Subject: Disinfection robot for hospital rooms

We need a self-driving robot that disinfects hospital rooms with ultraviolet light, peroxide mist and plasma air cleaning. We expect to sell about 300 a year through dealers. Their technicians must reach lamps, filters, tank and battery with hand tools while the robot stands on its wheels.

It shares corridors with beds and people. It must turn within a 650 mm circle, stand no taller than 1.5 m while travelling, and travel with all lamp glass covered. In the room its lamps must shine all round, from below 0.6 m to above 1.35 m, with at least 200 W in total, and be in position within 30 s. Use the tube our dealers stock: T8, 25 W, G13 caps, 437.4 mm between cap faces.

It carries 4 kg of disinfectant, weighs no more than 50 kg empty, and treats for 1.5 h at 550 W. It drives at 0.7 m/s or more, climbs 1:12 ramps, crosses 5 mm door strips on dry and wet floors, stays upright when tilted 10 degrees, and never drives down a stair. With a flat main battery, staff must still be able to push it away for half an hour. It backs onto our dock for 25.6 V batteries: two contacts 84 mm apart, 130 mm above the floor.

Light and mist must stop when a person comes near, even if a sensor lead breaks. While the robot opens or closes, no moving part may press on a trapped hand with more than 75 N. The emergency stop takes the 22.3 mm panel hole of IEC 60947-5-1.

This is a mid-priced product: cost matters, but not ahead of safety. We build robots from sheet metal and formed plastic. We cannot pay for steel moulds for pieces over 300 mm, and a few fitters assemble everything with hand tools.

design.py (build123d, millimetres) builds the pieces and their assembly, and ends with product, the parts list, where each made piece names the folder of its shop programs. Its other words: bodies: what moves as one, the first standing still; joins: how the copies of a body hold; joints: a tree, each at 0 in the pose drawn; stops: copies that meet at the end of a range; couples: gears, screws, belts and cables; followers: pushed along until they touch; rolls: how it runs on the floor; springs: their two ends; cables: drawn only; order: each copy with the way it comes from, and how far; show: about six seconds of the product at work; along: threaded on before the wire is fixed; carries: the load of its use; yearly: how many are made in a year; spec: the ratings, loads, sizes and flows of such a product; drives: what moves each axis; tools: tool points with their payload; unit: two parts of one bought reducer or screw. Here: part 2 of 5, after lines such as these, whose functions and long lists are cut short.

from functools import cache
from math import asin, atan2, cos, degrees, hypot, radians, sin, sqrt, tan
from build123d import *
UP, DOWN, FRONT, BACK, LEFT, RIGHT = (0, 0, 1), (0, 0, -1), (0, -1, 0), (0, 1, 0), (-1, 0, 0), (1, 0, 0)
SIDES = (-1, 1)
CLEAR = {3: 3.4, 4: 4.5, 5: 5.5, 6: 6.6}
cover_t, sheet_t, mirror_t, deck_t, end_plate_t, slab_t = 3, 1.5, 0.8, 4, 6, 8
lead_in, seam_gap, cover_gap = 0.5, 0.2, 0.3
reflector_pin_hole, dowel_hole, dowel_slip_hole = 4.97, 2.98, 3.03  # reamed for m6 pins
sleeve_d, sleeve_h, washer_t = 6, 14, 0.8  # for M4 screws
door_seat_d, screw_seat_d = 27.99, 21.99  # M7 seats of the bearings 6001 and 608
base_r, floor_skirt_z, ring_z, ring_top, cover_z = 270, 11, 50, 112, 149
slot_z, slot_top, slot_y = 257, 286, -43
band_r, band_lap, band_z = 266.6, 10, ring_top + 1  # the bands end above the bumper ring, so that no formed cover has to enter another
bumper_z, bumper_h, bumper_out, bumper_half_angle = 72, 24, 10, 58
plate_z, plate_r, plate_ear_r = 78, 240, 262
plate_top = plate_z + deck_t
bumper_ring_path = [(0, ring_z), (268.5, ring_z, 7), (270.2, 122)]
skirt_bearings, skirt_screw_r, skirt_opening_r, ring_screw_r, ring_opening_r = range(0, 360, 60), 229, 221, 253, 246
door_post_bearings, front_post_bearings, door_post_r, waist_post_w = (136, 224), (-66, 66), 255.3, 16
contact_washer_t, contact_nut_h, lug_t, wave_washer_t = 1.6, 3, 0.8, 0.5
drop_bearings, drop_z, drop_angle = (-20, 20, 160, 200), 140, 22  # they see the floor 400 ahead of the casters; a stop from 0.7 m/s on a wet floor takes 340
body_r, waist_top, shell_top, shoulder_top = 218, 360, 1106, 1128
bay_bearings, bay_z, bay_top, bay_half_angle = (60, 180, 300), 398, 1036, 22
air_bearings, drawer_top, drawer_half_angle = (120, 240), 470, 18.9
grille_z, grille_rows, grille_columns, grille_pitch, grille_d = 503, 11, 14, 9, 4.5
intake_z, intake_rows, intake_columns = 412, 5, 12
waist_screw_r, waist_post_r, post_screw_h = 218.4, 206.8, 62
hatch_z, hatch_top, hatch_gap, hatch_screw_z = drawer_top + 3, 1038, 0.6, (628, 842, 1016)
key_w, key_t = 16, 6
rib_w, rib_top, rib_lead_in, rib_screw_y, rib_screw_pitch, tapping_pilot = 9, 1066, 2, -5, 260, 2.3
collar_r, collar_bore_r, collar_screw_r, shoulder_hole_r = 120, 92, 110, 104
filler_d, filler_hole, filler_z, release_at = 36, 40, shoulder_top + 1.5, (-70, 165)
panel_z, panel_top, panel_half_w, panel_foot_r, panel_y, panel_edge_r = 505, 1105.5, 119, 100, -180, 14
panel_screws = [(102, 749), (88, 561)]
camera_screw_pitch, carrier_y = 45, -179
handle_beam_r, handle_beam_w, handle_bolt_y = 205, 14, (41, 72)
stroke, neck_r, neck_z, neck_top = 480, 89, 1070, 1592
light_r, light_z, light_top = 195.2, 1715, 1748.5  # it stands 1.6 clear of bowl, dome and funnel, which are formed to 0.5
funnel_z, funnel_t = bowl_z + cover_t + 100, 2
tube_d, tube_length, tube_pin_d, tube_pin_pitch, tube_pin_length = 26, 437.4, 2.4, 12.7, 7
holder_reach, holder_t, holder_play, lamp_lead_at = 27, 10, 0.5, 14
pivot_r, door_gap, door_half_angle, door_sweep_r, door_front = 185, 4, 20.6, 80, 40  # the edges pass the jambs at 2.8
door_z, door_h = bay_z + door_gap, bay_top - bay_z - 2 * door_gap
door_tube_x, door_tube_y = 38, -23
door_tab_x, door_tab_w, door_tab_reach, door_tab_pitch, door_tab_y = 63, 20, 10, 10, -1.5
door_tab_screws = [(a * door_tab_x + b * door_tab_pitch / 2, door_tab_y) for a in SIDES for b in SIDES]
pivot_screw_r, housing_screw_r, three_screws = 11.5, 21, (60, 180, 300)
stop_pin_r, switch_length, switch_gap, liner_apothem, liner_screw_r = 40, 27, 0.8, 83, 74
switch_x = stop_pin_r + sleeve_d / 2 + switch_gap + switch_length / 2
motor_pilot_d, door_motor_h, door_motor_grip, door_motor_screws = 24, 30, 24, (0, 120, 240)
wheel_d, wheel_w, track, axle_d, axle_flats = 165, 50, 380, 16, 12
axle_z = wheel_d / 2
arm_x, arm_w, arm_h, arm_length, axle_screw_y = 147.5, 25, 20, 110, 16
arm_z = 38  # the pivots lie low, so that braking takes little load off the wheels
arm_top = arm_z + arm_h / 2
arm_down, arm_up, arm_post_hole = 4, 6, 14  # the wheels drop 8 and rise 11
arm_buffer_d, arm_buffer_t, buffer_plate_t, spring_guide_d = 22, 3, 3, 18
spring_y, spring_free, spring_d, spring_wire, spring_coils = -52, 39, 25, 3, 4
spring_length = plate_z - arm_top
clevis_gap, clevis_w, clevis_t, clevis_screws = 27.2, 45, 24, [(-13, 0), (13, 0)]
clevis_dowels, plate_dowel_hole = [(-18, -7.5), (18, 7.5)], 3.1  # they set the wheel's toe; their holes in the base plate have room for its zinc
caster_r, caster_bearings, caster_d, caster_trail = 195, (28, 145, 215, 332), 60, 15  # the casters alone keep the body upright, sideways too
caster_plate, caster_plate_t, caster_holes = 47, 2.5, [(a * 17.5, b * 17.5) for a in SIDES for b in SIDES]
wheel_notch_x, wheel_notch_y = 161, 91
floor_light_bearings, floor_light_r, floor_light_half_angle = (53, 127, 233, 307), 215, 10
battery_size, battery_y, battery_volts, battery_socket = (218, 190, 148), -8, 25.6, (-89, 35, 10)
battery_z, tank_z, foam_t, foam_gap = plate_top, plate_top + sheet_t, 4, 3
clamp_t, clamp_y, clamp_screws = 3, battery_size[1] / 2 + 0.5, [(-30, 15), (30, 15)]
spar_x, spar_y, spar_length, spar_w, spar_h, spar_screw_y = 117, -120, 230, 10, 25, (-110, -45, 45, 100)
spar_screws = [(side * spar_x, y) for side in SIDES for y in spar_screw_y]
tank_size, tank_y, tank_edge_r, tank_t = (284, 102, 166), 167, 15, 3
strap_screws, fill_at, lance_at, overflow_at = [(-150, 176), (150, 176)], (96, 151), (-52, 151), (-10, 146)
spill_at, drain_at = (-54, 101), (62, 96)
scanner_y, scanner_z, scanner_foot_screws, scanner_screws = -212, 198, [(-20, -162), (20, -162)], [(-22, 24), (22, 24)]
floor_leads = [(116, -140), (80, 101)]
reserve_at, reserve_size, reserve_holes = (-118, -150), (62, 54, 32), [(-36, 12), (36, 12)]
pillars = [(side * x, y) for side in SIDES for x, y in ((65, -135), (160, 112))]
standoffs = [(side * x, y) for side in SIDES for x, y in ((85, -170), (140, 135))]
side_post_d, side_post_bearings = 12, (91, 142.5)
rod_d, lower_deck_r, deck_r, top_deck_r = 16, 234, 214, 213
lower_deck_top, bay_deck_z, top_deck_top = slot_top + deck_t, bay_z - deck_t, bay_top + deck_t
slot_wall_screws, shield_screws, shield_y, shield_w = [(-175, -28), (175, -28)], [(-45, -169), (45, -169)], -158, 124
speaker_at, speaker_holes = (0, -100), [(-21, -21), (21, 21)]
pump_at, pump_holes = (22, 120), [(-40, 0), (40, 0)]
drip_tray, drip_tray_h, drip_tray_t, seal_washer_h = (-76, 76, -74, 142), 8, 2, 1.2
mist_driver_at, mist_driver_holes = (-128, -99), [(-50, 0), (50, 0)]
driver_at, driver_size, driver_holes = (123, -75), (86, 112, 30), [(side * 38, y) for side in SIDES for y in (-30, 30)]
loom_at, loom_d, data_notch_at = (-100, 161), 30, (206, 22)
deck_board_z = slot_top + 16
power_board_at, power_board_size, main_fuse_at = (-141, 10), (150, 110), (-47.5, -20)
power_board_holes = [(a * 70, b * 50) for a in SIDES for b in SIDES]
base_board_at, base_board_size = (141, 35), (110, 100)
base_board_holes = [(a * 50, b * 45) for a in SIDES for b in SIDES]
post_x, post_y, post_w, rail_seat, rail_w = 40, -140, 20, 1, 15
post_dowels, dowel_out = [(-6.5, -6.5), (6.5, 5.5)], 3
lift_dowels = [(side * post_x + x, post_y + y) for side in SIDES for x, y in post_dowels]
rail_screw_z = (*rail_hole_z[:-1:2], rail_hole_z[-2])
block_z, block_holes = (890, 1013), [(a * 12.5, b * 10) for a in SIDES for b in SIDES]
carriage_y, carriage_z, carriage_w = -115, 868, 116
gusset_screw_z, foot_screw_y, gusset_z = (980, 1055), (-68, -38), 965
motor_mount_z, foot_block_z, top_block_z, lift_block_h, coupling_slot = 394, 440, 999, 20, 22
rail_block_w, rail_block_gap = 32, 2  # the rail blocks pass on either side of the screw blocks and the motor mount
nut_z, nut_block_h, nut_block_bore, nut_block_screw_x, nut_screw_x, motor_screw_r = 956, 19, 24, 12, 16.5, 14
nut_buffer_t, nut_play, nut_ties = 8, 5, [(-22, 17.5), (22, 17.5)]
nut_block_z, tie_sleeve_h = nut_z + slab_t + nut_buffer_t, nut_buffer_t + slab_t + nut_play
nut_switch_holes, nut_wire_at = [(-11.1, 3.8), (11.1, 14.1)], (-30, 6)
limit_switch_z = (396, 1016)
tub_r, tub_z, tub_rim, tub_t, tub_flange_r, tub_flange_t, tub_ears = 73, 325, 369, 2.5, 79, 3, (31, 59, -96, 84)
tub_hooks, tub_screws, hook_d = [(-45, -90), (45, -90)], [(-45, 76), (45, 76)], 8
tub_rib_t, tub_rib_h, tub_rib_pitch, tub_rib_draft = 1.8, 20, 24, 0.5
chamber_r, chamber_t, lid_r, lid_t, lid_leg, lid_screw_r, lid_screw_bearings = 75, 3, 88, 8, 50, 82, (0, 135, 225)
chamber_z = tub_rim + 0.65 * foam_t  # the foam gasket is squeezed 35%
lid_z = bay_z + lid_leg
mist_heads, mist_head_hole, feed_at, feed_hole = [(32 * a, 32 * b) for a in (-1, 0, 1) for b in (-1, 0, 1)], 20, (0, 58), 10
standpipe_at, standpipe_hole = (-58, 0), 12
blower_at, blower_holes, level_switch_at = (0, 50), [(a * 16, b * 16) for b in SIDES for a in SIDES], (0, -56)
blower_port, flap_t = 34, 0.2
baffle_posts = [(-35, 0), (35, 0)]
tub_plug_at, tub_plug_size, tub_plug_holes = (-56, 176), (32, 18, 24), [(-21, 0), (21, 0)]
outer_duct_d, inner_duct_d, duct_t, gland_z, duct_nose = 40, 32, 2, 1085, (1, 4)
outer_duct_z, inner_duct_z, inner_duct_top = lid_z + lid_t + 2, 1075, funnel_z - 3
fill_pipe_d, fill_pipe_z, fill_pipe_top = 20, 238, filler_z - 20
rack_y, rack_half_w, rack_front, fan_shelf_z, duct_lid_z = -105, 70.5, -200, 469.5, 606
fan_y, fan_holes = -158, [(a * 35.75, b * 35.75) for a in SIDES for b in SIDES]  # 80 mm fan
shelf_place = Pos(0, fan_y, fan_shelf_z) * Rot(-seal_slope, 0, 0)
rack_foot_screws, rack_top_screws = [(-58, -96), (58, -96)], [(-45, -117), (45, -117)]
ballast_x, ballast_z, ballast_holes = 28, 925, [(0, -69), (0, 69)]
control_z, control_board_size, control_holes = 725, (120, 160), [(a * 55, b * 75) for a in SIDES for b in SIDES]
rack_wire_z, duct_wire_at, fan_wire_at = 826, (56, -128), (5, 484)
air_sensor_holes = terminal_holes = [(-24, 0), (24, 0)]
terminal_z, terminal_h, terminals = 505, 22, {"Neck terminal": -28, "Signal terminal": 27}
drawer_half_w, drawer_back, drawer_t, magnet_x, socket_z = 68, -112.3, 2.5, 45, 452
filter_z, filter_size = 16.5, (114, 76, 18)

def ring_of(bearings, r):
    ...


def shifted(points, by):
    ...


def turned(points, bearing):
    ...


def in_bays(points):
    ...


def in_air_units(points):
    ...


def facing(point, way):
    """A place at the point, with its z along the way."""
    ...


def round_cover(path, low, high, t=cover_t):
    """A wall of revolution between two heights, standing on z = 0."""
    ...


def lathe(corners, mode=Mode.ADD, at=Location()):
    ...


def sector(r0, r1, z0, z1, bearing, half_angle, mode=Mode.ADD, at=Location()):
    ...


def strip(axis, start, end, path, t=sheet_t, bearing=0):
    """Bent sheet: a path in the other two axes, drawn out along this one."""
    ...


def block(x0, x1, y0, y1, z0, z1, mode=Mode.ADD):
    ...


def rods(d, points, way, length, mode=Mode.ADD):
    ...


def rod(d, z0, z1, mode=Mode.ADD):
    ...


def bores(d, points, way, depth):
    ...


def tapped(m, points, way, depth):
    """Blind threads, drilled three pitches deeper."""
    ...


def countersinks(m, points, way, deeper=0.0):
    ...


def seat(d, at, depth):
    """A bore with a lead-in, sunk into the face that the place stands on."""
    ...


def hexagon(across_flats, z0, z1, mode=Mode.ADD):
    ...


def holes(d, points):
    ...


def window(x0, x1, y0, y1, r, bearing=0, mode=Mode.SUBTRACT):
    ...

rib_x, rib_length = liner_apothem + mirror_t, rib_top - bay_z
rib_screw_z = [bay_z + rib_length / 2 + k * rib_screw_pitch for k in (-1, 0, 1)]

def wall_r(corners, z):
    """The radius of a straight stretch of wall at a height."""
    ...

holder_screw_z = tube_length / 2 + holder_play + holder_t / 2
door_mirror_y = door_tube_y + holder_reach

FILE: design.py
def make_door_reflector():
    y = door_mirror_y
    with BuildPart() as reflector:
        height = door_h - 2 * end_plate_t
        strip("z", 2, height - 2, [(-76, y + 10), (-76, y), (-27.5, y), (0, y - 27.5), (27.5, y), (76, y), (76, y + 10)], mirror_t)
        for x in (-door_tab_x, door_tab_x):  # these tabs hold the door against twisting, between the motor below and the stop above
            strip("x", x - door_tab_w / 2, x + door_tab_w / 2, [(y - door_tab_reach, 0), (y + mirror_t, 0), (y + mirror_t, height), (y - door_tab_reach, height)], mirror_t)
        bores(CLEAR[3], door_tab_screws, UP, height)
        bores(CLEAR[3], [(a * door_tube_x, y, height / 2 + b * holder_screw_z) for a in SIDES for b in SIDES], BACK, mirror_t)
        bores(6, [(a * door_tube_x, y, height / 2 + b * (holder_screw_z + lamp_lead_at)) for a in SIDES for b in SIDES], BACK, mirror_t)  # lamp wires
    return reflector.part


def pivot_shank(shoulder):
    """12 g6 in a bearing 6001: the pivot is drawn out by hand when a door is changed."""
    return [(5.99, shoulder), (7.5, shoulder), (7.985, shoulder + lead_in), (7.985, end_plate_t), (15, end_plate_t), (15, end_plate_t + 2.5), (14.5, end_plate_t + 3)]


def make_lower_pivot():
    with BuildPart() as pivot:
        lathe([(0, -32), (5, -32), (5.96, -31), (5.96, -14), (5.99, -13.5), *pivot_shank(-door_gap), (0, end_plate_t + 3)])
        block(-6, 6, 4.97, 7, -32, -15, Mode.SUBTRACT)  # driving flat
        bores(CLEAR[3], ring_of(three_screws, pivot_screw_r), UP, 20)
    return pivot.part


def make_upper_pivot():  # it floats 1.5 in its bearing, for the skin's growth when warm
    with BuildPart() as pivot:
        lathe([(4, -12), (5.5, -12), (5.99, -11.5), *pivot_shank(1.5 - door_gap), (4, end_plate_t + 3)])
        bores(CLEAR[3], ring_of(three_screws, pivot_screw_r), UP, 20)
    return pivot.part


def make_bearing_housing():  # its bore centres the motor's pilot on the bearing
    r = motor_pilot_d / 2
    with BuildPart() as housing:
        lathe([(r, lead_in - 8), (r + lead_in, -8), (24.5, -8), (25, -7.5), (25, 0), (16, 0), (16, deck_t - lead_in), (16 - lead_in, deck_t), (r, deck_t)])
        seat(door_seat_d, Pos(0, 0, deck_t), 8)
        bores(3, ring_of(three_screws + door_motor_screws, housing_screw_r), DOWN, 8)
    return housing.part


liner_screws = ring_of((135, 225), liner_screw_r)


def make_bay_liner():
    height, out = bay_top - bay_z, liner_apothem + mirror_t
    with BuildPart() as liner:
        strip("z", 2, height - 2, [(out, -11), *ring_of((112.5, 157.5, 202.5, 247.5), out / cos(radians(22.5))), (-out, -11)], mirror_t)
        for side in SIDES:
            strip("x", -12, 12, [(out - 16, 0), (out, 0), (out, height), (out - 16, height)], mirror_t, side * 45)
        bores(CLEAR[3], liner_screws, UP, height)
        bores(3.6, [(-out, rib_screw_y, z - bay_z) for z in rib_screw_z], RIGHT, 2 * out)
    return liner.part


# ---------------------------------------------------------------- Chassis
caster_screws = [p for bearing in caster_bearings for p in turned(shifted(caster_holes, (0, -caster_r)), bearing)]
battery_screws = [(x, battery_y + side * (clamp_y + y)) for side in SIDES for x, y in clamp_screws]
pivot_block_screws = [p for side in SIDES for p in shifted(clevis_screws, (side * arm_x, -arm_length))]
pivot_block_dowels = [p for side in SIDES for p in shifted(clevis_dowels, (side * arm_x, -arm_length))]


def make_base_plate():
    with BuildPart() as plate:
        with BuildSketch():
            Circle(plate_r)
            for bearing in (*skirt_bearings, *door_post_bearings):
                window(-11, 11, -plate_ear_r, 20 - plate_r, 8, bearing, Mode.ADD)
            for side, bearing in zip(SIDES, front_post_bearings):
                window(-side * 30, side * 10, -plate_ear_r, 20 - plate_r, 8, bearing, Mode.ADD)
                window(side * wheel_notch_x, side * base_r, -wheel_notch_y, wheel_notch_y, 6)
                window(side * (arm_x - 16), side * base_r, -34, 34, 4)
                holes(CLEAR[5], [(side * arm_x, spring_y)])
            window(-97, 97, battery_y - 83, battery_y + 83, 12)
            window(-46, 46, 120, 214, 12)
            window(-20, 20, -216, -184, 8)
            holes(CLEAR[6], pillars + pivot_block_screws)
            holes(plate_dowel_hole, pivot_block_dowels)
            holes(4, ring_of(skirt_bearings, skirt_screw_r) + ring_of(skirt_bearings, ring_screw_r) + strap_screws + scanner_foot_screws + caster_screws + battery_screws + shifted(reserve_holes, reserve_at))
            holes(CLEAR[5], spar_screws + ring_of(door_post_bearings + front_post_bearings, door_post_r))
            holes(11, floor_leads + [drain_at])
            holes(20, [spill_at])
        extrude(amount=deck_t)
    return plate.part


def make_wheel_arm():
    with BuildPart() as arm:
        block(-arm_w / 2, arm_w / 2, -12, arm_length + 24, -arm_h / 2, arm_h / 2)
        fillet(arm.edges().filter_by(Axis.Z), 2)
        for side in SIDES:
            seat(12, facing((side * arm_w / 2, 0, 0), (side, 0, 0)), arm_w / 2)
        bores(arm_post_hole, [(0, arm_length + spring_y, arm_h / 2)], DOWN, arm_h)
        bores(CLEAR[6], [(0, arm_length + side * axle_screw_y, arm_h / 2) for side in SIDES], DOWN, arm_h)
    return arm.part


axle_cap_z, axle_cap_h, axle_nip, axle_lead_hole = axle_z + axle_flats / 2, 14, 0.5, 8.5
axle_block_h = axle_cap_z - axle_nip - arm_top


def make_axle_block():
    with BuildPart() as saddle:
        block(-arm_w / 2, arm_w / 2, -24, 24, -axle_block_h, 0)
        fillet(saddle.edges().filter_by(Axis.Z), 6)
        block(-arm_w, arm_w, -axle_d / 2 - 0.1, axle_d / 2 + 0.1, axle_nip - axle_flats, 0, Mode.SUBTRACT)
        bores(CLEAR[6], [(0, side * axle_screw_y) for side in SIDES], DOWN, axle_block_h)
    return saddle.part


def make_axle_cap():  # drawn onto the axle's flat by two screws from below
    with BuildPart() as cap:
        block(-arm_w / 2, arm_w / 2, -24, 24, 0, axle_cap_h)
        fillet(cap.edges().filter_by(Axis.Z), 6)
        rod(axle_lead_hole, 0, axle_cap_h, Mode.SUBTRACT)  # motor cable
        bores(6, [(0, side * axle_screw_y) for side in SIDES], UP, axle_cap_h)
    return cap.part


clevis_h, clevis_throat = plate_z - arm_z, 18


def make_pivot_block():
    """About the pin, with its foot toward +y."""
    with BuildPart() as clevis:
        with BuildSketch(Plane.XY.offset(-clevis_t / 2)):
            window(-clevis_w / 2, clevis_w / 2, -12, clevis_h, 1, mode=Mode.ADD)
            window(-clevis_gap / 2, clevis_gap / 2, -30, clevis_throat, 5.5)
        extrude(amount=clevis_t)
        tapped(6, [(x, clevis_h, z) for x, z in clevis_screws], FRONT, 14)
        bores(dowel_hole, [(x, clevis_h, -y) for x, y in clevis_dowels], FRONT, 9)
        seat(10, facing((-clevis_w / 2, 0, 0), LEFT), clevis_w)
    return clevis.part


def make_arm_pin():
    groove = -clevis_w - 0.2  # DIN 6799 groove, 8 x 1.05
    with BuildPart() as pin:
        lathe([(0, groove - 3.5), (4.3, groove - 3.5), (4.98, groove - 2.8), (4.98, groove - 1.05), (4, groove - 1.05), (4, groove), (4.98, groove), (4.98, 0), (7, 0), (7, 2), (6.5, 2.5), (0, 2.5)])
    return pin.part


bump_stop_z = arm_z + arm_h / 2 / cos(radians(arm_up)) + (arm_length + spring_y + spring_guide_d / 2) * tan(radians(arm_up))
arm_buffer_z = arm_z - arm_h / 2 / cos(radians(arm_down)) - (arm_length + spring_y + arm_buffer_d / 2) * tan(radians(arm_down)) - arm_buffer_t


def make_spring_post():  # it hangs under the base plate: its shoulder ends the arm's rise, and the buffer at its foot the drop
    r, shoulder, length = spring_guide_d / 2, bump_stop_z - arm_buffer_z, plate_z - arm_buffer_z
    with BuildPart() as post:
        lathe([(0, 0), (4.5, 0), (5, lead_in), (5, shoulder), (r, shoulder), (r, length), (0, length)])
        tapped(5, [(0, 0, 0)], UP, 15)
        tapped(5, [(0, 0, length)], DOWN, 15)
    return post.part


def make_wheel_spring():
    return make_ring(spring_d - 2 * spring_wire, spring_d, spring_length)


def make_arm_buffer():
    return make_ring(10.2, arm_buffer_d, arm_buffer_t)


def make_buffer_plate():
    return make_ring(CLEAR[5], arm_buffer_d, buffer_plate_t)


def make_chassis_spar():
    with BuildPart() as spar:
        block(-spar_w / 2, spar_w / 2, -spar_h / 2, spar_h / 2, 0, spar_length)
        tapped(5, [(0, spar_h / 2, y - spar_y) for y in spar_screw_y], FRONT, 10)
    return spar.part


def make_foam_pad():
    with BuildPart() as pad:
        with BuildSketch():
            RectangleRounded(80, 18, 3)
        extrude(amount=foam_t)
    return pad.part


def make_battery_clamp():  # the battery slides between the spars under the front one; the rear one shuts it in
    top = battery_size[2] + foam_gap + clamp_t
    with BuildPart() as clamp:
        strip("x", -40, 40, [(23, clamp_t), (clamp_t, clamp_t), (clamp_t, top), (-26, top)], clamp_t)
        with BuildSketch(Plane.XZ):
            window(-22, 22, 24, top - 24, 8, mode=Mode.ADD)
        extrude(amount=-clamp_t, mode=Mode.SUBTRACT)
        bores(CLEAR[4], clamp_screws, UP, clamp_t)
    return clamp.part


def tank_body(inset):
    with BuildPart() as body:
        block(-tank_size[0] / 2 + inset, tank_size[0] / 2 - inset, -tank_size[1] / 2 + inset, tank_size[1] / 2 - inset, inset, tank_size[2] - inset)
        fillet(body.edges(), tank_edge_r - inset)
    return body.part


tank_holes = [(25, fill_at), (25, lance_at), (25, overflow_at)]


def make_tank():
    outside, inside = tank_body(0), tank_body(tank_t)
    with BuildPart() as tank:
        add(outside)
        add(inside, mode=Mode.SUBTRACT)
        for d, (x, y) in tank_holes:
            bores(d, [(x, y - tank_y, tank_size[2])], DOWN, 10)
    return tank.part


def make_tank_tray():
    half = tank_size[1] / 2 + 0.5 + sheet_t
    with BuildPart() as tray:
        strip("x", -112, 112, [(-half, 24), (-half, 0), (half, 0), (half, 24)])
        with BuildSketch():
            window(-157, 157, -1, 26, 4, mode=Mode.ADD)
        extrude(amount=sheet_t)
        bores(64, [(side * 66, 0) for side in SIDES], UP, sheet_t)
        bores(CLEAR[4], shifted(strap_screws, (0, -tank_y)), UP, sheet_t)
    return tray.part


def make_tank_strap():
    top, half = tank_size[2] + foam_gap + sheet_t, tank_size[0] / 2 + 2
    with BuildPart() as strap:
        strip("y", -10, 10, [(half + 13, sheet_t), (half, sheet_t), (half, top), (-half, top), (-half, sheet_t), (-half - 13, sheet_t)])
        bores(CLEAR[4], [(x, 0) for x, _ in strap_screws], UP, sheet_t)
    return strap.part


def make_scanner_bracket():
    back = scanner_y + 30
    with BuildPart() as bracket:
        strip("x", -30, 30, [(0, scanner_z + 36 - plate_top), (0, 0), (30, 0)], 3)
        bores(CLEAR[4], shifted(scanner_foot_screws, (0, -back)), UP, 3)
        bores(CLEAR[3], [(x, 0, scanner_z + z - plate_top) for x, z in scanner_screws], BACK, 3)
    return bracket.part


def circuit_board(size, screw_holes, pegs=()):
    with BuildPart() as board:
        with BuildSketch():
            Rectangle(*size)
            holes(3.2, screw_holes)
            if pegs:
                holes(2.4, pegs)
        extrude(amount=1.6)
    return board.part


def make_power_board():
    return circuit_board(power_board_size, power_board_holes, [main_fuse_at])


def make_base_board():
    return circuit_board(base_board_size, base_board_holes)


def make_control_board():
    return circuit_board(control_board_size, control_holes)


# ---------------------------------------------------------------- Frame
thread_depth = 17
side_posts = ring_of([side * b for side in SIDES for b in side_post_bearings], handle_beam_r)


def tapped_rod(length, m, d=rod_d):
    with BuildPart() as bar:
        rod(d, 0, length)
        tapped(m, [(0, 0, 0)], UP, thread_depth)
        tapped(m, [(0, 0, length)], DOWN, thread_depth)
    return bar.part


def make_pillar():
    return tapped_rod(slot_z - cover_t - plate_top, 6)


def make_deck_standoff():
    return tapped_rod(bay_deck_z - lower_deck_top, 5)


def make_side_post():
    return tapped_rod(bay_top - bay_z, 6, d=side_post_d)


def make_hatch_post():
    return tapped_rod(body_r - 2 * cover_t - 0.1 + rack_y - sheet_t, 4, d=8)


def make_waist_post():
    half = waist_post_w / 2
    with BuildPart() as post:
        block(-half, half, -half, half, 0, waist_top - 1 - lower_deck_top)
        tapped(5, [(0, 0, 0)], UP, thread_depth)
        bores(4, [(0, -half, post_screw_h)], BACK, waist_post_w)
    return post.part


def make_slot_spacer():
    top = slot_top - slot_z
    with BuildPart() as spacer:
        lathe([(3.3, -cover_t), (4.7, -cover_t), (5.2, lead_in - cover_t), (5.2, 0), (7.5, 0), (7.5, top - lead_in), (7, top), (3.3, top)])
    return spacer.part


power_board_place, base_board_place = Pos(*power_board_at, deck_board_z) * Rot(0, 0, -90), Pos(*base_board_at, deck_board_z)
deck_board_holes = shifted(turned(power_board_holes, -90), power_board_at) + shifted(base_board_holes, base_board_at)


def make_lower_deck():
    with BuildPart() as deck:
        with BuildSketch():
            Circle(lower_deck_r)
            Rectangle(460, 2 * base_r, mode=Mode.INTERSECT)
            for side in SIDES:
                window(side * 102, side * 180, -8, 72, 12)  # air for the boards
            window(-62, 62, -16, 82, 12)
            window(-8, 70, 150, 204, 12)
            window(82, 126, 92, 128, 8)  # cables
            window(-126, -82, 92, base_r, 8)
            window(-126, -30, 143, base_r, 8)  # the lance leaves this way with the tank
            holes(12, [drain_at])
            holes(24, [fill_at])
            holes(CLEAR[6], pillars + [(side * post_x, post_y) for side in SIDES])
            holes(CLEAR[5], standoffs + ring_of(air_bearings, waist_post_r))
            holes(4, slot_wall_screws + shield_screws + shifted(pump_holes, pump_at) + shifted(mist_driver_holes, mist_driver_at))
            holes(3, shifted(speaker_holes, speaker_at) + shifted(driver_holes, driver_at))
            holes(4.2, deck_board_holes)
            holes(dowel_slip_hole, lift_dowels)
            holes(8.5, shifted([(0, 0), *ring_of(range(0, 360, 60), 14)], speaker_at))
        extrude(amount=deck_t)
    return deck.part


def make_bay_deck():
    with BuildPart() as deck:
        with BuildSketch():
            Circle(deck_r)
            Circle(chamber_r + 1, mode=Mode.SUBTRACT)
            window(-64, 64, -174, -98, 4)
            for bearing in air_bearings:
                window(-48, 48, -176, -120, 12, bearing)
            holes(32.2, in_bays([(0, 0)]))
            holes(CLEAR[3], in_bays(ring_of(three_screws, housing_screw_r)))
            holes(3, in_bays(liner_screws) + shifted(tub_plug_holes, tub_plug_at))
            holes(4, ring_of(lid_screw_bearings, lid_screw_r) + tub_screws + in_air_units(rack_foot_screws))
            holes(CLEAR[4], tub_hooks)
            holes(CLEAR[5], standoffs)
            holes(CLEAR[6], side_posts)
            holes(fill_pipe_d + 1, [fill_at])
            holes(loom_d + 4, [loom_at])
            window(-key_w / 2 - cover_gap, key_w / 2 + cover_gap, -base_r, key_t + 2 - deck_r, 1)
            window(data_notch_at[0] - 8, base_r, data_notch_at[1] - 7, data_notch_at[1] + 7, 4)
        extrude(amount=deck_t)
        countersinks(5, [(x, y, deck_t) for x, y in standoffs], DOWN)
    return deck.part


def make_top_deck():
    play = degrees(0.5 / stop_pin_r)
    with BuildPart() as deck:
        with BuildSketch():
            Circle(top_deck_r)
            Circle(neck_r + 5, mode=Mode.SUBTRACT)
            window(-62, 62, -122, -40, 4)
            window(-deck_r, deck_r, -base_r, panel_y + cover_gap, 4)
            window(-80, 80, -base_r, -174, 4)
            for bearing in air_bearings:
                window(-56, 56, -186, -128, 10, bearing)
            for bearing in bay_bearings:
                for side in SIDES:  # the jamb ribs pass here
                    window(side * (rib_x - 1), side * (rib_x + rib_w + 1), -base_r, 2 - pivot_r, 1, bearing)
            with Locations(*[Rot(0, 0, b) * Pos(0, -pivot_r) for b in bay_bearings]):  # the ends of these slots stop the doors
                SlotArc(Edge.make_circle(stop_pin_r, start_angle=play, end_angle=180 - play), 7, mode=Mode.SUBTRACT)
            holes(32.2, in_bays([(0, 0)]))
            holes(CLEAR[3], in_bays(ring_of(three_screws, housing_screw_r)))
            holes(3, in_bays(liner_screws + [(side * switch_x, 0) for side in SIDES]))
            holes(CLEAR[4], in_air_units(rack_top_screws))
            holes(4, ring_of(bay_bearings, collar_screw_r))
            holes(CLEAR[6], side_posts + [(side * post_x, post_y) for side in SIDES])
            holes(dowel_slip_hole, lift_dowels)
            holes(fill_pipe_d + 1, [fill_at])
        extrude(amount=deck_t)
    return deck.part


# ---------------------------------------------------------------- Lift
lift_block_z = (motor_mount_z, foot_block_z, top_block_z)


def make_lift_post():
    half, length = post_w / 2, bay_top - lower_deck_top
    with BuildPart() as post:
        block(-half, half, -half, half, 0, length)
        block(-rail_w / 2, half, half - rail_seat, half, 0, length, Mode.SUBTRACT)  # the rail lies against this shoulder
        for z, way in ((0, UP), (length, DOWN)):
            tapped(6, [(0, 0, z)], way, thread_depth)
            bores(dowel_hole, [(x, y, z) for x, y in post_dowels], way, 9)
        tapped(3, [(0, half - rail_seat, z - lower_deck_top) for z in rail_screw_z], FRONT, 7)
        tapped(5, [(0, -half, z + lift_block_h / 2 - lower_deck_top) for z in lift_block_z], BACK, 12)
        tapped(4, [(0, -half, z - lower_deck_top) for _, z in panel_screws], BACK, 9)
        tapped(3, [(-half, -rail_seat, z - lower_deck_top) for z in limit_switch_z], RIGHT, 7)
    return post.part


def lift_block_blank():
    half = post_x - rail_block_w / 2 - rail_block_gap
    with BuildPart() as blank:
        with BuildSketch() as plan:
            window(-50, 50, -25, -post_w / 2, 2, mode=Mode.ADD)
            window(-half, half, -20, 22, 4, mode=Mode.ADD)
            fillet([v for v in plan.vertices() if abs(abs(v.X) - half) < 0.01 and abs(v.Y + post_w / 2) < 0.01], 5.5)
        extrude(amount=lift_block_h)
        bores(CLEAR[5], [(side * post_x, -25, lift_block_h / 2) for side in SIDES], BACK, 15)
    return blank.part


def make_screw_block():
    blank = lift_block_blank()
    with BuildPart() as housing:
        add(blank)
        rod(19, 0, lift_block_h, Mode.SUBTRACT)
        seat(screw_seat_d, Pos(0, 0, lift_block_h), 7)
        seat(screw_seat_d, Rot(180, 0, 0), 7)
    return housing.part


def make_bearing_spacer():  # the lock nut clamps both inner rings through it
    return make_ring(8.2, 12, lift_block_h - 2 * 7)


motor_screws = ring_of(range(45, 360, 90), motor_screw_r)


def make_motor_mount():
    blank = lift_block_blank()
    with BuildPart() as mount:
        add(blank)
        rod(38, 6, lift_block_h, Mode.SUBTRACT)
        block(-coupling_slot / 2, coupling_slot / 2, -30, 0, 6, lift_block_h, Mode.SUBTRACT)  # a key reaches the coupling's lower screw here
        seat(22, Rot(180, 0, 0), 6)
        bores(CLEAR[3], motor_screws, UP, 6)
    return mount.part


def make_nut_guide():  # it runs between the posts, so the nut cannot turn
    reach = post_x - post_w / 2 - cover_gap
    with BuildPart() as guide:
        with BuildSketch():
            window(-23, 23, -28, 18, 3, mode=Mode.ADD)
            window(-reach, reach, -12, carriage_y - post_y - 0.5, 2, mode=Mode.ADD)
            holes(22.3, [(0, 0)])
            holes(sleeve_d + 1, nut_ties)
            holes(4, [(side * nut_screw_x, 0) for side in SIDES])
        extrude(amount=slab_t)
    return guide.part


def make_nut_buffer():  # stretched over the nut's barrel
    return make_ring(21.5, 33, nut_buffer_t)


def make_nut_block():
    """It stands on the nut's buffer, and two ties let it rise 5 and no more, so the neck can neither be lifted off nor fall.
    The neck sinks by its own 55 N; if anything holds it up, the nut switch stops the screw within that play."""
    back = carriage_y - post_y
    half = [(24, -18), (24, 6), (27.5, 14), (27.5, back)]
    with BuildPart() as nut_block:
        with BuildSketch() as plan:
            Polygon(*half, *[(-x, y) for x, y in half[::-1]], align=None)
            fillet([v for v in plan.vertices() if 0 < v.Y < back], 6)
            fillet([v for v in plan.vertices() if not 0 < v.Y < back], 2)
        extrude(amount=nut_block_h)
        seat(nut_block_bore, Rot(180, 0, 0), nut_block_h)
        bores(4, nut_ties, UP, nut_block_h)
        tapped(3, [(x, -18, z) for x, z in nut_switch_holes], BACK, 7)
        tapped(5, [(side * nut_block_screw_x, back, nut_block_h / 2) for side in SIDES], FRONT, 10)
    return nut_block.part


def make_carriage():
    with BuildPart() as carriage:
        with BuildSketch():
            window(-carriage_w / 2, carriage_w / 2, 0, neck_z - carriage_z, 3, mode=Mode.ADD)
            window(-19, 19, 14, 82, 8)
            window(-19, 19, 122, 186, 8)
            holes(8, [(nut_wire_at[0], nut_block_z + nut_wire_at[1] - carriage_z)])
            holes(CLEAR[3], [p for side in SIDES for z in block_z for p in shifted(block_holes, (side * post_x, z - carriage_z))])
            holes(CLEAR[4], [(side * post_x, z - carriage_z) for side in SIDES for z in gusset_screw_z])
            holes(CLEAR[5], [(side * nut_block_screw_x, nut_block_z + nut_block_h / 2 - carriage_z) for side in SIDES])
        extrude(amount=slab_t)
    return carriage.part


def make_neck_gusset():
    root = carriage_y + slab_t
    with BuildPart() as gusset:
        with BuildSketch():
            Polygon((0, 0), (0, gusset_z - neck_z), (20, gusset_z - neck_z), (78, -20), (78, 0), align=None)
            holes(28, [(27, -38)])
        extrude(amount=slab_t)
        tapped(4, [(0, z - neck_z, slab_t / 2) for z in gusset_screw_z], RIGHT, 10)
        tapped(4, [(y - root, 0, slab_t / 2) for y in foot_screw_y], FRONT, 12)
    return gusset.part


def make_lift_buffer():
    return make_ring(23, 40, 8)

# ---------------------------------------------------------------- Mist path
def make_mist_tub():
    """Its front hangs on two hooks, and two thumb screws swing it up against the mist chamber.
    Pumped dry, and with the pump laid aside, it comes out through the rear waist with its heads and float."""
    rim = tub_rim - tub_z
    with BuildPart() as tub:
        with BuildSketch(Plane.XY.offset(rim)):
            for side in SIDES:
                window(side * tub_ears[0], side * tub_ears[1], *tub_ears[2:], 4, mode=Mode.ADD)
            window(-tub_ears[1], tub_ears[1], tub_ears[2], 0, 4, mode=Mode.ADD)  # a web between the front ears keeps the rim round
        extrude(amount=-tub_flange_t, taper=2)
        lathe([(0, rim - tub_flange_t), (tub_flange_r - 0.05, rim - tub_flange_t), (tub_flange_r, rim), (0, rim)])
        with BuildSketch(), Locations(*shifted(tub_hooks, (0, -10))):
            SlotCenterToCenter(20, hook_d + 2 * cover_gap, rotation=90)
        extrude(amount=rim, mode=Mode.SUBTRACT)
        for x, y in [(x + side * tub_rib_pitch / 2, y) for x, y in tub_hooks for side in SIDES]:  # a gusset on either side of each hook's head
            for depth, front in ((0, y), (tub_rib_h, -sqrt(tub_r ** 2 - x * x))):
                with BuildSketch(Plane.XY.offset(rim - tub_flange_t - depth)), Locations((x, 0)):
                    Rectangle(tub_rib_t - 2 * depth * tan(radians(tub_rib_draft)), 2 - front, align=(Align.CENTER, Align.MAX))
            loft(ruled=True)
        rod(2 * tub_r - tub_t, 0, rim, Mode.SUBTRACT)
        round_cover([(0, 0), (tub_r - 1, 0, 3), (tub_r, rim + 5)], 0, rim, tub_t)
        bores(CLEAR[5], tub_screws, UP, rim)
        bores(mist_head_hole, mist_heads, UP, tub_t)
        bores(feed_hole, [feed_at], UP, tub_t)
        bores(standpipe_hole, [standpipe_at], UP, tub_t)
        bores(8.4, [level_switch_at], UP, tub_t)
    return tub.part


hook_length = bay_deck_z - tub_rim + tub_flange_t


def make_tub_hook():
    r = hook_d / 2
    with BuildPart() as hook:
        lathe([(0, -3), (10, -3), (10, -1.5), (7.5, 0), (r, 0), (r, hook_length), (0, hook_length)])
        tapped(4, [(0, 0, hook_length)], DOWN, 10)
    return hook.part


def make_mist_chamber():
    return make_ring(2 * (chamber_r - chamber_t), 2 * chamber_r, lid_z - chamber_z)


def make_tub_gasket():
    return make_ring(2 * (chamber_r - chamber_t) - 3, 2 * chamber_r + 3, foam_t)


def make_tub_lid():
    with BuildPart() as lid:
        with BuildSketch():
            Circle(chamber_r + 2)
            for bearing in lid_screw_bearings:
                window(-10, 10, -lid_r, 0, 6, bearing, Mode.ADD)
            Circle(outer_duct_d / 2 + 0.15, mode=Mode.SUBTRACT)
            holes(CLEAR[4], ring_of(lid_screw_bearings, lid_screw_r))
            holes(blower_port, [blower_at])
            holes(3, shifted(blower_holes, blower_at))
            holes(4, baffle_posts)
        extrude(amount=lid_t)
    return lid.part


def make_blower_flap():  # a reed that the blower bends open, and that keeps the fog in when it stops
    with BuildPart() as flap:
        with BuildSketch():
            Circle(blower_port / 2 + 2.5)
            window(-20, 20, -20, 2, 3, mode=Mode.ADD)
            holes(CLEAR[3], blower_holes[:2])
        extrude(amount=flap_t)
    return flap.part


def drip_tray_body(inset, height):
    x0, x1, y0, y1 = drip_tray
    with BuildPart() as body:
        for z in (inset, height):
            within = inset + (drip_tray_h - z) * tan(radians(5))
            with BuildSketch(Plane.XY.offset(z)):
                window(x0 + within, x1 - within, y0 + within, y1 - within, 10 - within, mode=Mode.ADD)
        loft(ruled=True)
        fillet(body.edges().group_by(Axis.Z)[0], 4 - inset)
    return body.part


def make_drip_tray():  # under tub, pump and hose ends; it drains past the battery
    outside, inside = drip_tray_body(0, drip_tray_h), drip_tray_body(drip_tray_t, drip_tray_h)
    with BuildPart() as tray:
        add(outside)
        add(inside, mode=Mode.SUBTRACT)
        bores(CLEAR[4], shifted(pump_holes, pump_at), UP, drip_tray_t)
        bores(8, [drain_at], UP, drip_tray_t)
    return tray.part


def make_drop_baffle():
    with BuildPart() as baffle:
        with BuildSketch():
            Circle(42)
            holes(CLEAR[4], baffle_posts)
        extrude(amount=cover_t)
    return baffle.part


def make_duct_socket():
    r = outer_duct_d / 2
    with BuildPart() as socket:
        lathe([(r - 3, -lid_t), (r - lead_in, -lid_t), (r, lead_in - lid_t), (r, 0), (28, 0), (28, 4), (24, 4), (24, 22), (r - 3, 22)])
        seat(outer_duct_d + 0.2, Pos(0, 0, 22), 20)
    return socket.part


def make_outer_duct():
    return make_ring(outer_duct_d - 2 * duct_t, outer_duct_d, gland_z + 15 - outer_duct_z)


gland_groove = (21, 24.4, 18.2)  # O-ring 32 x 2.5, with silicone grease


def make_duct_gland():  # with the neck stowed it stands in the bowl, where its ring is changed and the inner duct is led in
    r = inner_duct_d / 2 + 0.25
    with BuildPart() as gland:
        lathe([(r, 0), (24, 0), (24, 36), (22.5, 38), (21.5, 38), (r, 29)])
        seat(outer_duct_d + 0.2, Rot(180, 0, 0), 15)
        rod(2 * gland_groove[2], *gland_groove[:2], Mode.SUBTRACT)
    return gland.part


def make_inner_duct():
    r, length, (step, run) = inner_duct_d / 2, inner_duct_top - inner_duct_z, duct_nose
    with BuildPart() as duct:
        lathe([(r - duct_t, 0), (r - step, 0), (r, run), (r, length), (r - duct_t, length)])
    return duct.part


def make_duct_flange():
    r = inner_duct_d / 2
    with BuildPart() as flange:
        lathe([(r - duct_t, -20), (20, -20), (20, -4), (28, -4), (28, 0), (r - 0.2, 0), (r - 0.2, funnel_t), (r - duct_t, funnel_t)])
        seat(inner_duct_d + 0.2, facing((0, 0, -20), DOWN), 17)
    return flange.part


def make_fill_pipe():
    return make_ring(fill_pipe_d - 3, fill_pipe_d, fill_pipe_top - fill_pipe_z)


def make_filler_neck():  # filled with the neck raised; drawn up 15 in its grommet, it frees the tank
    with BuildPart() as filler:
        lathe([(8.5, -34), (13, -34), (13, -22), (filler_d / 2, -17), (filler_d / 2, 0), (22, 0), (22, 2), (21, 3), (15.5, 3), (15, 2.5), (15, -12), (8.5, -18)])
        seat(fill_pipe_d + 0.2, facing((0, 0, -34), DOWN), 14)
    return filler.part


# ---------------------------------------------------------------- Air units
def make_equipment_rack():
    height, w = bay_top - bay_z, rack_half_w
    on_back = lambda points, z: [(x, rack_y, z + v - bay_z) for x, v in points]
    with BuildPart() as rack:
        strip("z", 4.5, height - 4.5, [(w, rack_y - 16), (w, rack_y), (-w, rack_y), (-w, rack_y - 16)])
        strip("z", 4.5, duct_lid_z + 16 - bay_z, [(w, rack_front), (w, rack_y), (-w, rack_y), (-w, rack_front)])
        strip("x", -65, 65, [(rack_y - sheet_t, 20), (rack_y - sheet_t, 0), (rack_y + 15.5, 0)])
        strip("x", -56, 56, [(rack_y, height - 20), (rack_y, height), (rack_y - 20, height)])
        bores(CLEAR[4], rack_foot_screws, UP, sheet_t)
        bores(5.4, [(x, y, height) for x, y in rack_top_screws], DOWN, sheet_t)
        for side in SIDES:
            bores(4.2, on_back(shifted(ballast_holes, (side * ballast_x, 0)), ballast_z), FRONT, sheet_t)
        bores(4.2, on_back(control_holes, control_z) + on_back([(x, v) for x in terminals.values() for v, _ in terminal_holes], terminal_z), FRONT, sheet_t)
        bores(CLEAR[4], on_back([(0, z) for z in hatch_screw_z], 0), FRONT, sheet_t)
        bores(20, on_back([(0, 0)], socket_z), FRONT, sheet_t)
        bores(12, on_back([fan_wire_at], 0), FRONT, sheet_t)
        with BuildSketch(Plane.XZ.offset(-rack_y)):
            window(-45, 45, rack_wire_z - 19 - bay_z, rack_wire_z + 8 - bay_z, 6, mode=Mode.ADD)
            window(-42, 42, control_z - 62 - bay_z, control_z + 62 - bay_z, 12, mode=Mode.ADD)
        extrude(amount=sheet_t, mode=Mode.SUBTRACT)
    return rack.part


def duct_shelf():
    w = rack_half_w - sheet_t
    with BuildPart() as shelf:
        strip("y", rack_front + 2, rack_y - 5, [(-w, 14), (-w, 0), (w, 0), (w, 14)])
        with BuildSketch():
            Circle(deck_r)
            window(4.5 - w, w - 4.5, -base_r, rack_y - sheet_t - 0.3, 1, mode=Mode.INTERSECT)
        extrude(amount=sheet_t)
    return shelf.part


def make_duct_lid():
    blank = duct_shelf()
    with BuildPart() as lid:
        add(blank)
        bores(12, [duct_wire_at], UP, sheet_t)
    return lid.part


def make_fan_shelf():
    blank = duct_shelf()
    with BuildPart() as shelf:
        add(blank)
        bores(76, [(0, fan_y)], UP, sheet_t)
        bores(4, shifted(fan_holes, (0, fan_y)), UP, sheet_t)
    return shelf.part


drawer_h, rim_gap = drawer_top - bay_z, foam_t + 1


def over_drawer(gap):
    """All that lies above a plane at this gap under the fan shelf, seen from the drawer."""
    return Pos(0, -fan_y, -bay_z) * shelf_place * Solid.make_box(400, 400, 100, Plane((-200, -200, -gap)))


def drawer_plan(z, inset):
    """The drawer's outline at a height, with draft."""
    inset += (drawer_h - z) * tan(radians(1))
    w, r = drawer_half_w - inset, body_r - inset
    back, front = drawer_back - inset - fan_y, -sqrt(r * r - w * w) - fan_y
    face = Face(Wire([*Wire.make_polygon([(w, front, z), (w, back, z), (-w, back, z), (-w, front, z)], close=False).edges(), Edge.make_three_point_arc((-w, front, z), (0, -r - fan_y, z), (w, front, z))]))
    return face.fillet_2d(4.5 - inset, face.vertices())


intake_holes = [((c - (intake_columns - 1) / 2) * grille_pitch, intake_z - bay_z + r * grille_pitch) for c in range(intake_columns) for r in range(intake_rows)]


def make_filter_drawer():
    """Room air comes in by the holes and the finger pull, sinks behind the front, and rises through filter, cassette and fan to the grille."""
    with BuildPart() as drawer:
        loft([drawer_plan(0, 0), drawer_plan(drawer_h, 0)], ruled=True)
        loft([drawer_plan(drawer_t, drawer_t), drawer_plan(drawer_h, drawer_t)], ruled=True, mode=Mode.SUBTRACT)
        with BuildSketch(Plane.XY.offset(drawer_t)), GridLocations(39.5, 0, 4, 1):  # the outer ribs carry the cassette, the inner ones the filter
            Rectangle(1.8, 76)
        extrude(amount=filter_z - drawer_t, taper=1)
        add(over_drawer(rim_gap), mode=Mode.SUBTRACT)
        bores(grille_d, [(x, -42, z) for x, z in intake_holes], FRONT, 20)
        with BuildSketch(Plane.XZ):  # for the cassette's plug
            Polygon((-8, socket_z - 8 - bay_z), (8, socket_z - 8 - bay_z), (10, drawer_h), (-10, drawer_h), align=None)
        extrude(amount=-60, mode=Mode.SUBTRACT)
        with BuildSketch(Plane.XZ):  # finger pull
            Polygon((-26, drawer_h - 12), (26, drawer_h - 12), (30, drawer_h), (-30, drawer_h), align=None)
        extrude(amount=70, mode=Mode.SUBTRACT)
    return drawer.part


def make_drawer_seal():  # of the softest grade, 10 kPa at 30%: it presses with 20 N
    with BuildPart() as seal:
        with BuildSketch():
            window(-62, 62, -44, 44, 3, mode=Mode.ADD)
            window(-56, 56, -38, 38, 3)
        extrude(amount=foam_t)
    return seal.part


# ---------------------------------------------------------------- Standard parts
def make_ring(bore, outside, length):
    with BuildPart() as ring:
        with BuildSketch():
            Circle(outside / 2)
            Circle(bore / 2, mode=Mode.SUBTRACT)
        extrude(amount=length)
    return ring.part


def shank(m, length):
    return [(0, -length), (0.38 * m, -length), (m / 2, 0.12 * m - length)]


def make_cap_screw(m, length):
    r, key = {3: (2.75, 2.5), 4: (3.5, 3), 5: (4.25, 4), 6: (5, 5)}[m]
    with BuildPart() as screw:
        lathe([*shank(m, length), (m / 2, 0), (r, 0), (r, 0.9 * m), (0.9 * r, m), (0, m)])
        hexagon(key, 0.45 * m, m, Mode.SUBTRACT)
    return screw.part


def make_button_screw(m, length):
    r, key = {3: (2.85, 2), 4: (3.8, 2.5), 5: (4.75, 3)}[m]
    with BuildPart() as screw:
        with BuildSketch(Plane.XZ):
            with BuildLine():
                Polyline((0.42 * r, 0.55 * m), (0, 0.55 * m), *shank(m, length), (m / 2, 0), (r, 0), (r, 0.08 * m))
                RadiusArc((r, 0.08 * m), (0.42 * r, 0.55 * m), -r)
            make_face()
        revolve(axis=Axis.Z)
        hexagon(key, 0.2 * m, m, Mode.SUBTRACT)
    return screw.part


def make_countersunk_screw(m, length):
    with BuildPart() as screw:
        lathe([*shank(m, length), (m / 2, -0.62 * m), (1.12 * m, 0), (0, 0)])
        hexagon(0.6 * m, -0.44 * m, 0, Mode.SUBTRACT)
    return screw.part


def make_tapping_screw():
    with BuildPart() as screw:
        lathe([(0, -9.5), (0.3, -9.5), (1.45, -7.2), (1.45, 0), (2.75, 0), (2.75, 1.4), (1.8, 2.4), (0, 2.4)])
        block(-1.4, 1.4, -0.3, 0.3, 1, 2.4, Mode.SUBTRACT)
        block(-0.3, 0.3, -1.4, 1.4, 1, 2.4, Mode.SUBTRACT)
    return screw.part


def make_fan_stud():
    with BuildPart() as stud:
        lathe([(0, 0), (2, 0), (2, 34.5), (1.5, 35), (0, 35)])
    return stud.part


def make_nut(m, across_flats, height, collar=0):
    with BuildPart() as nut:
        hexagon(across_flats, 0, height)
        rod(across_flats - 1, 0, height + collar)
        rod(m, 0, height + collar, Mode.SUBTRACT)
    return nut.part


def make_thumb_screw():
    with BuildPart() as screw:
        lathe([*shank(4, 10), (2, 0), (7.6, 0), (8, 0.4), (8, 3.1), (7.6, 3.5), (0, 3.5)])
    return screw.part


def make_knurled_nut():
    with BuildPart() as nut:
        lathe([(1.5, 0), (3, 0), (3, 3.9), (6, 3.9), (6, 6.9), (1.5, 6.9)])
    return nut.part


def make_clinch_nut(m, shank_d, d, height):
    with BuildPart() as nut:
        lathe([(m / 2, -0.9), (shank_d / 2, -0.9), (shank_d / 2, 0), (d / 2, 0), (d / 2, height), (m / 2, height)])
    return nut.part


def make_hex_spacer(length, stud):
    with BuildPart() as spacer:
        hexagon(8, 0, length)
        rod(4, -stud, 0)
        rod(4, length - 10, length, Mode.SUBTRACT)
    return spacer.part


def make_pin(d, length, edge):
    with BuildPart() as pin:
        rod(d, 0, length)
        chamfer(pin.edges().filter_by(GeomType.CIRCLE), edge)
    return pin.part


def make_e_clip():
    with BuildPart() as clip:
        with BuildSketch():
            Circle(8)
            Circle(4, mode=Mode.SUBTRACT)
            with Locations((6, 0)):
                Rectangle(12, 6.8, mode=Mode.SUBTRACT)
        extrude(amount=1)
    return clip.part


def make_ring_lug():
    with BuildPart() as lug:
        rod(11, 0, lug_t)
        block(-2.5, 2.5, 0, 12, 0, lug_t)
        rods(5.5, [(0, 10, 3)], BACK, 10)
        rod(6.4, 0, lug_t, Mode.SUBTRACT)
    return lug.part


def make_o_ring(bore, cord):
    with BuildPart() as ring:
        Torus((bore + cord) / 2, cord / 2)
    return ring.part


# ---------------------------------------------------------------- Bought units
def make_uv_tube():
    with BuildPart() as tube:
        end, r = tube_length / 2, tube_d / 2
        half = [(r, end - 22), (r - 1.5, end - 16), (r - 0.5, end - 15), (r - 0.5, end - 1), (r - 1.5, end), (0, end)]
        lathe([*[(x, -z) for x, z in half[::-1]], *half])
        rods(tube_pin_d, [(side * tube_pin_pitch / 2, 0, -end - tube_pin_length) for side in SIDES], UP, tube_length + 2 * tube_pin_length)
    return tube.part


def make_lamp_holder():
    """G13 quarter-turn holder: the pins enter by the slot and turn in the groove."""
    with BuildPart() as holder:
        rod(24, 0, holder_t)
        block(-9, 9, 0, holder_reach, 0, holder_t)
        inner, outer = (tube_pin_pitch - tube_pin_d) / 2, (tube_pin_pitch + tube_pin_d) / 2
        lathe([(inner - 0.1, 0), (outer, 0), (outer, 7.5), (inner - 0.1, 7.5)], Mode.SUBTRACT)
        block(-1.4, 1.4, -13, 6, 0, 7.5, Mode.SUBTRACT)
        bores(3, [(0, holder_reach, holder_t / 2)], FRONT, 9)
    return holder.part


def make_neck_lamp_holder():
    """G13 push-in holder: the cradle leads the cap down to the slots, where spring clips grip the pins."""
    r, outer = tube_d / 2, (tube_pin_pitch + tube_pin_d) / 2
    with BuildPart() as holder:
        lathe([(r + 0.3, holder_t), (r + 0.3, 0), (r + 3, -6), (r + 4, -6), (r + 4, holder_t)])
        block(-20, 20, -20, 0, -6, holder_t, Mode.SUBTRACT)
        block(-3, 3, 0, 20, -6, 0, Mode.SUBTRACT)
        rod(tube_d + 1, 0, holder_t)
        block(-9, 9, 0, holder_reach, 0, holder_t)
        for side in SIDES:
            block(side * (outer - tube_pin_d - 0.2), side * outer, -20, 2.2, 0, 7.5, Mode.SUBTRACT)
        bores(3, [(0, holder_reach, holder_t / 2)], FRONT, 9)
    return holder.part


def make_hub_motor_stator():
    """Along z, which points outward from the middle of the wheel."""
    with BuildPart() as stator:
        rod(axle_d, -56, 20)
        rod(112, -15, 15)
        for side in SIDES:
            block(-10, 10, side * axle_flats / 2, side * 10, -56, arm_x + arm_w / 2 - track / 2, Mode.SUBTRACT)
    return stator.part


def make_hub_motor_wheel():
    with BuildPart() as wheel:
        Cylinder(wheel_d / 2, wheel_w)
        fillet(wheel.edges().filter_by(GeomType.CIRCLE), 12)
        for side in SIDES:
            lathe([(22, side * 25), (24, side * 22), (60, side * 22), (62, side * 25)], Mode.SUBTRACT)
        rod(113, -15.1, 15.1, Mode.SUBTRACT)
        rod(axle_d + 0.1, -25, 20.1, Mode.SUBTRACT)
    return wheel.part


def make_caster_stem():
    with BuildPart() as stem:
        with BuildSketch():
            RectangleRounded(caster_plate, caster_plate, 6)
            holes(CLEAR[4], caster_holes)
        extrude(amount=-caster_plate_t)
        lathe([(0, -14), (8, -14), (8, -12.1), (5, -12.1), (5, -6), (19, -6), (19, 0), (0, 0)])
    return stem.part


caster_drop = plate_z - caster_d / 2


def make_caster_fork():
    with BuildPart() as fork:
        with BuildSketch(Plane.YZ):
            Polygon((-12, -9), (caster_trail - 8, -caster_drop - 6), (caster_trail + 8, -caster_drop - 6), (caster_trail + 6, -30), (12, -9), align=None)
        extrude(amount=14, both=True)
        block(-11.2, 11.2, -30, 40, -70, 0, Mode.SUBTRACT)
        rod(38, -12, -6)
        rod(10.1, -12, -6, Mode.SUBTRACT)
        rods(8, [(-16, caster_trail, -caster_drop)], RIGHT, 32)
    return fork.part


def make_caster_wheel():
    with BuildPart() as wheel:
        Cylinder(caster_d / 2, 22)
        fillet(wheel.edges().filter_by(GeomType.CIRCLE), 5)
        Cylinder(4.05, 22, mode=Mode.SUBTRACT)
    return wheel.part


def make_arm_bush():
    with BuildPart() as bush:
        lathe([(5.01, -9), (5.6, -9), (6.03, -8.5), (6.03, 0), (9, 0), (9, 1), (5.01, 1)])
    return bush.part


def make_bumper_strip():
    low, high = (wall_r(bumper_ring_path[1:], bumper_z + z) + 0.1 for z in (0, bumper_h))
    with BuildPart() as bumper:
        with BuildSketch(Plane.XZ.rotated((0, 0, -90 - bumper_half_angle))) as section:
            Polygon((low, 0), (base_r + bumper_out, 0), (base_r + bumper_out, bumper_h), (high, bumper_h), align=None)
            fillet(section.vertices().group_by(Axis.X)[-1], 6)
        revolve(axis=Axis.Z, revolution_arc=2 * bumper_half_angle)
    return bumper.part


def make_floor_light():
    with BuildPart() as light:
        sector(floor_light_r - 4, floor_light_r + 4, -4, 0, 0, floor_light_half_angle)
    return light.part


def make_head_light():
    with BuildPart() as light:
        sector(light_r - cover_t - 2.1, light_r - cover_t - 0.1, 0, 10, 0, 176)
    return light.part


def make_battery():
    with BuildPart() as battery:
        Box(*battery_size, align=(Align.CENTER, Align.CENTER, Align.MIN))
        fillet(battery.edges(), 5)
        x, y, height = battery_socket
        block(x - 15, x + 15, y - 15, y + 15, battery_size[2], battery_size[2] + height)
    return battery.part


def make_cased_unit(size, flange, screw_holes, m, fins=0):
    """A case on a 2 mm mounting flange."""
    with BuildPart() as unit:
        with BuildSketch():
            RectangleRounded(*flange, 3)
            holes(CLEAR[m], screw_holes)
        extrude(amount=2)
        with BuildSketch():
            RectangleRounded(*size[:2], 2)
        extrude(amount=size[2])
        if fins:
            with BuildSketch(Plane.XY.offset(size[2])), GridLocations(size[0] / (fins + 1), 0, fins, 1):
                Rectangle(4, size[1])
            extrude(amount=-6, mode=Mode.SUBTRACT)
    return unit.part


def make_laser_scanner():
    with BuildPart() as scanner:
        with BuildSketch():
            RectangleRounded(60, 60, 5)
        extrude(amount=55)
        lathe([(0, 55), (26, 55), (21.5, 84), (19.5, 86), (0, 86)])
        bores(3, [(x, 30, z) for x, z in scanner_screws], FRONT, 7)
    return scanner.part


def make_drop_sensor():
    sight = Vector(0, -cos(radians(drop_angle)), -sin(radians(drop_angle)))
    with BuildPart() as sensor:
        sector(band_r - cover_t - 14, band_r - cover_t - 0.1, -9, 13, 0, 2.5, at=Pos(0, band_r - cover_t))
        bores(8, [sight * -5], sight, 10)
    return sensor.part


def make_range_sensor():
    with BuildPart() as sensor:
        sector(band_r - cover_t - 10, band_r - cover_t - 0.1, -9, 9, 0, 3.5, at=Pos(0, band_r - cover_t))
    return sensor.part


def make_depth_camera():
    with BuildPart() as camera:
        with BuildSketch():
            SlotOverall(94, 26)
        extrude(amount=28)
        bores(4, [(side * camera_screw_pitch / 2, 0) for side in SIDES], UP, 8)
        bores(11, [(x, 0, 28) for x in (-22, 4, 30)], DOWN, 1)
    return camera.part


def make_stop_switch():
    with BuildPart() as switch:
        lathe([(0, -42), (10, -42), (10, -16), (11, -16), (11, 0), (22, 0), (22, 2), (20, 4), (0, 4)])
    return switch.part


def make_stop_knob():
    with BuildPart() as knob:
        rod(32, 7, 12)
        fillet(knob.edges().sort_by(Axis.Z)[-1], 4)
        rod(16, 4, 8)
    return knob.part


def make_power_button():
    with BuildPart() as button:
        lathe([(0, -32), (9, -32), (9, -14), (11, -14), (11, 0), (15, 0), (15, 1), (13, 2.5), (9, 2.5), (9, 1.5), (8, 1.5), (8, 2.5), (0, 2.5)])
    return button.part


def make_neck_connector():
    with BuildPart() as connector:
        lathe([(0, -26), (9, -26), (9, -16), (11, -16), (11, 0), (13.5, 0), (13.5, 12), (9, 26), (0, 26)])
    return connector.part


def make_speaker():
    with BuildPart() as speaker:
        with BuildSketch():
            RectangleRounded(50, 50, 4)
            holes(CLEAR[3], speaker_holes)
        extrude(amount=2)
        lathe([(0, 2), (23, 2), (14, 11), (14, 19), (0, 19)])
        lathe([(0, 0), (21, 0), (6, 7), (0, 7)], Mode.SUBTRACT)
    return speaker.part


def make_pump():
    with BuildPart() as pump:
        with BuildSketch():
            RectangleRounded(92, 30, 4)
            holes(CLEAR[4], pump_holes)
        extrude(amount=2)
        block(-22, 22, -14, 8, 2, 26)
        rods(44, [(0, -14, 26)], BACK, 22)
        rods(29, [(0, 8, 26)], BACK, 48)
        rods(6, [(-30, -3, z) for z in (14, 34)], RIGHT, 12)
    return pump.part


def make_suction_lance():
    with BuildPart() as lance:
        lathe([(0, -158), (5, -158), (5, -10), (9, -10), (10, -8), (10, 0), (13, 0), (13, 3), (0, 3)])
        rods(18, [(0, 0, -140), (0, 0, -32)], UP, 18)  # floats: empty, full
        rods(6, [(side * 6, 0, 3) for side in SIDES], UP, 11)
    return lance.part
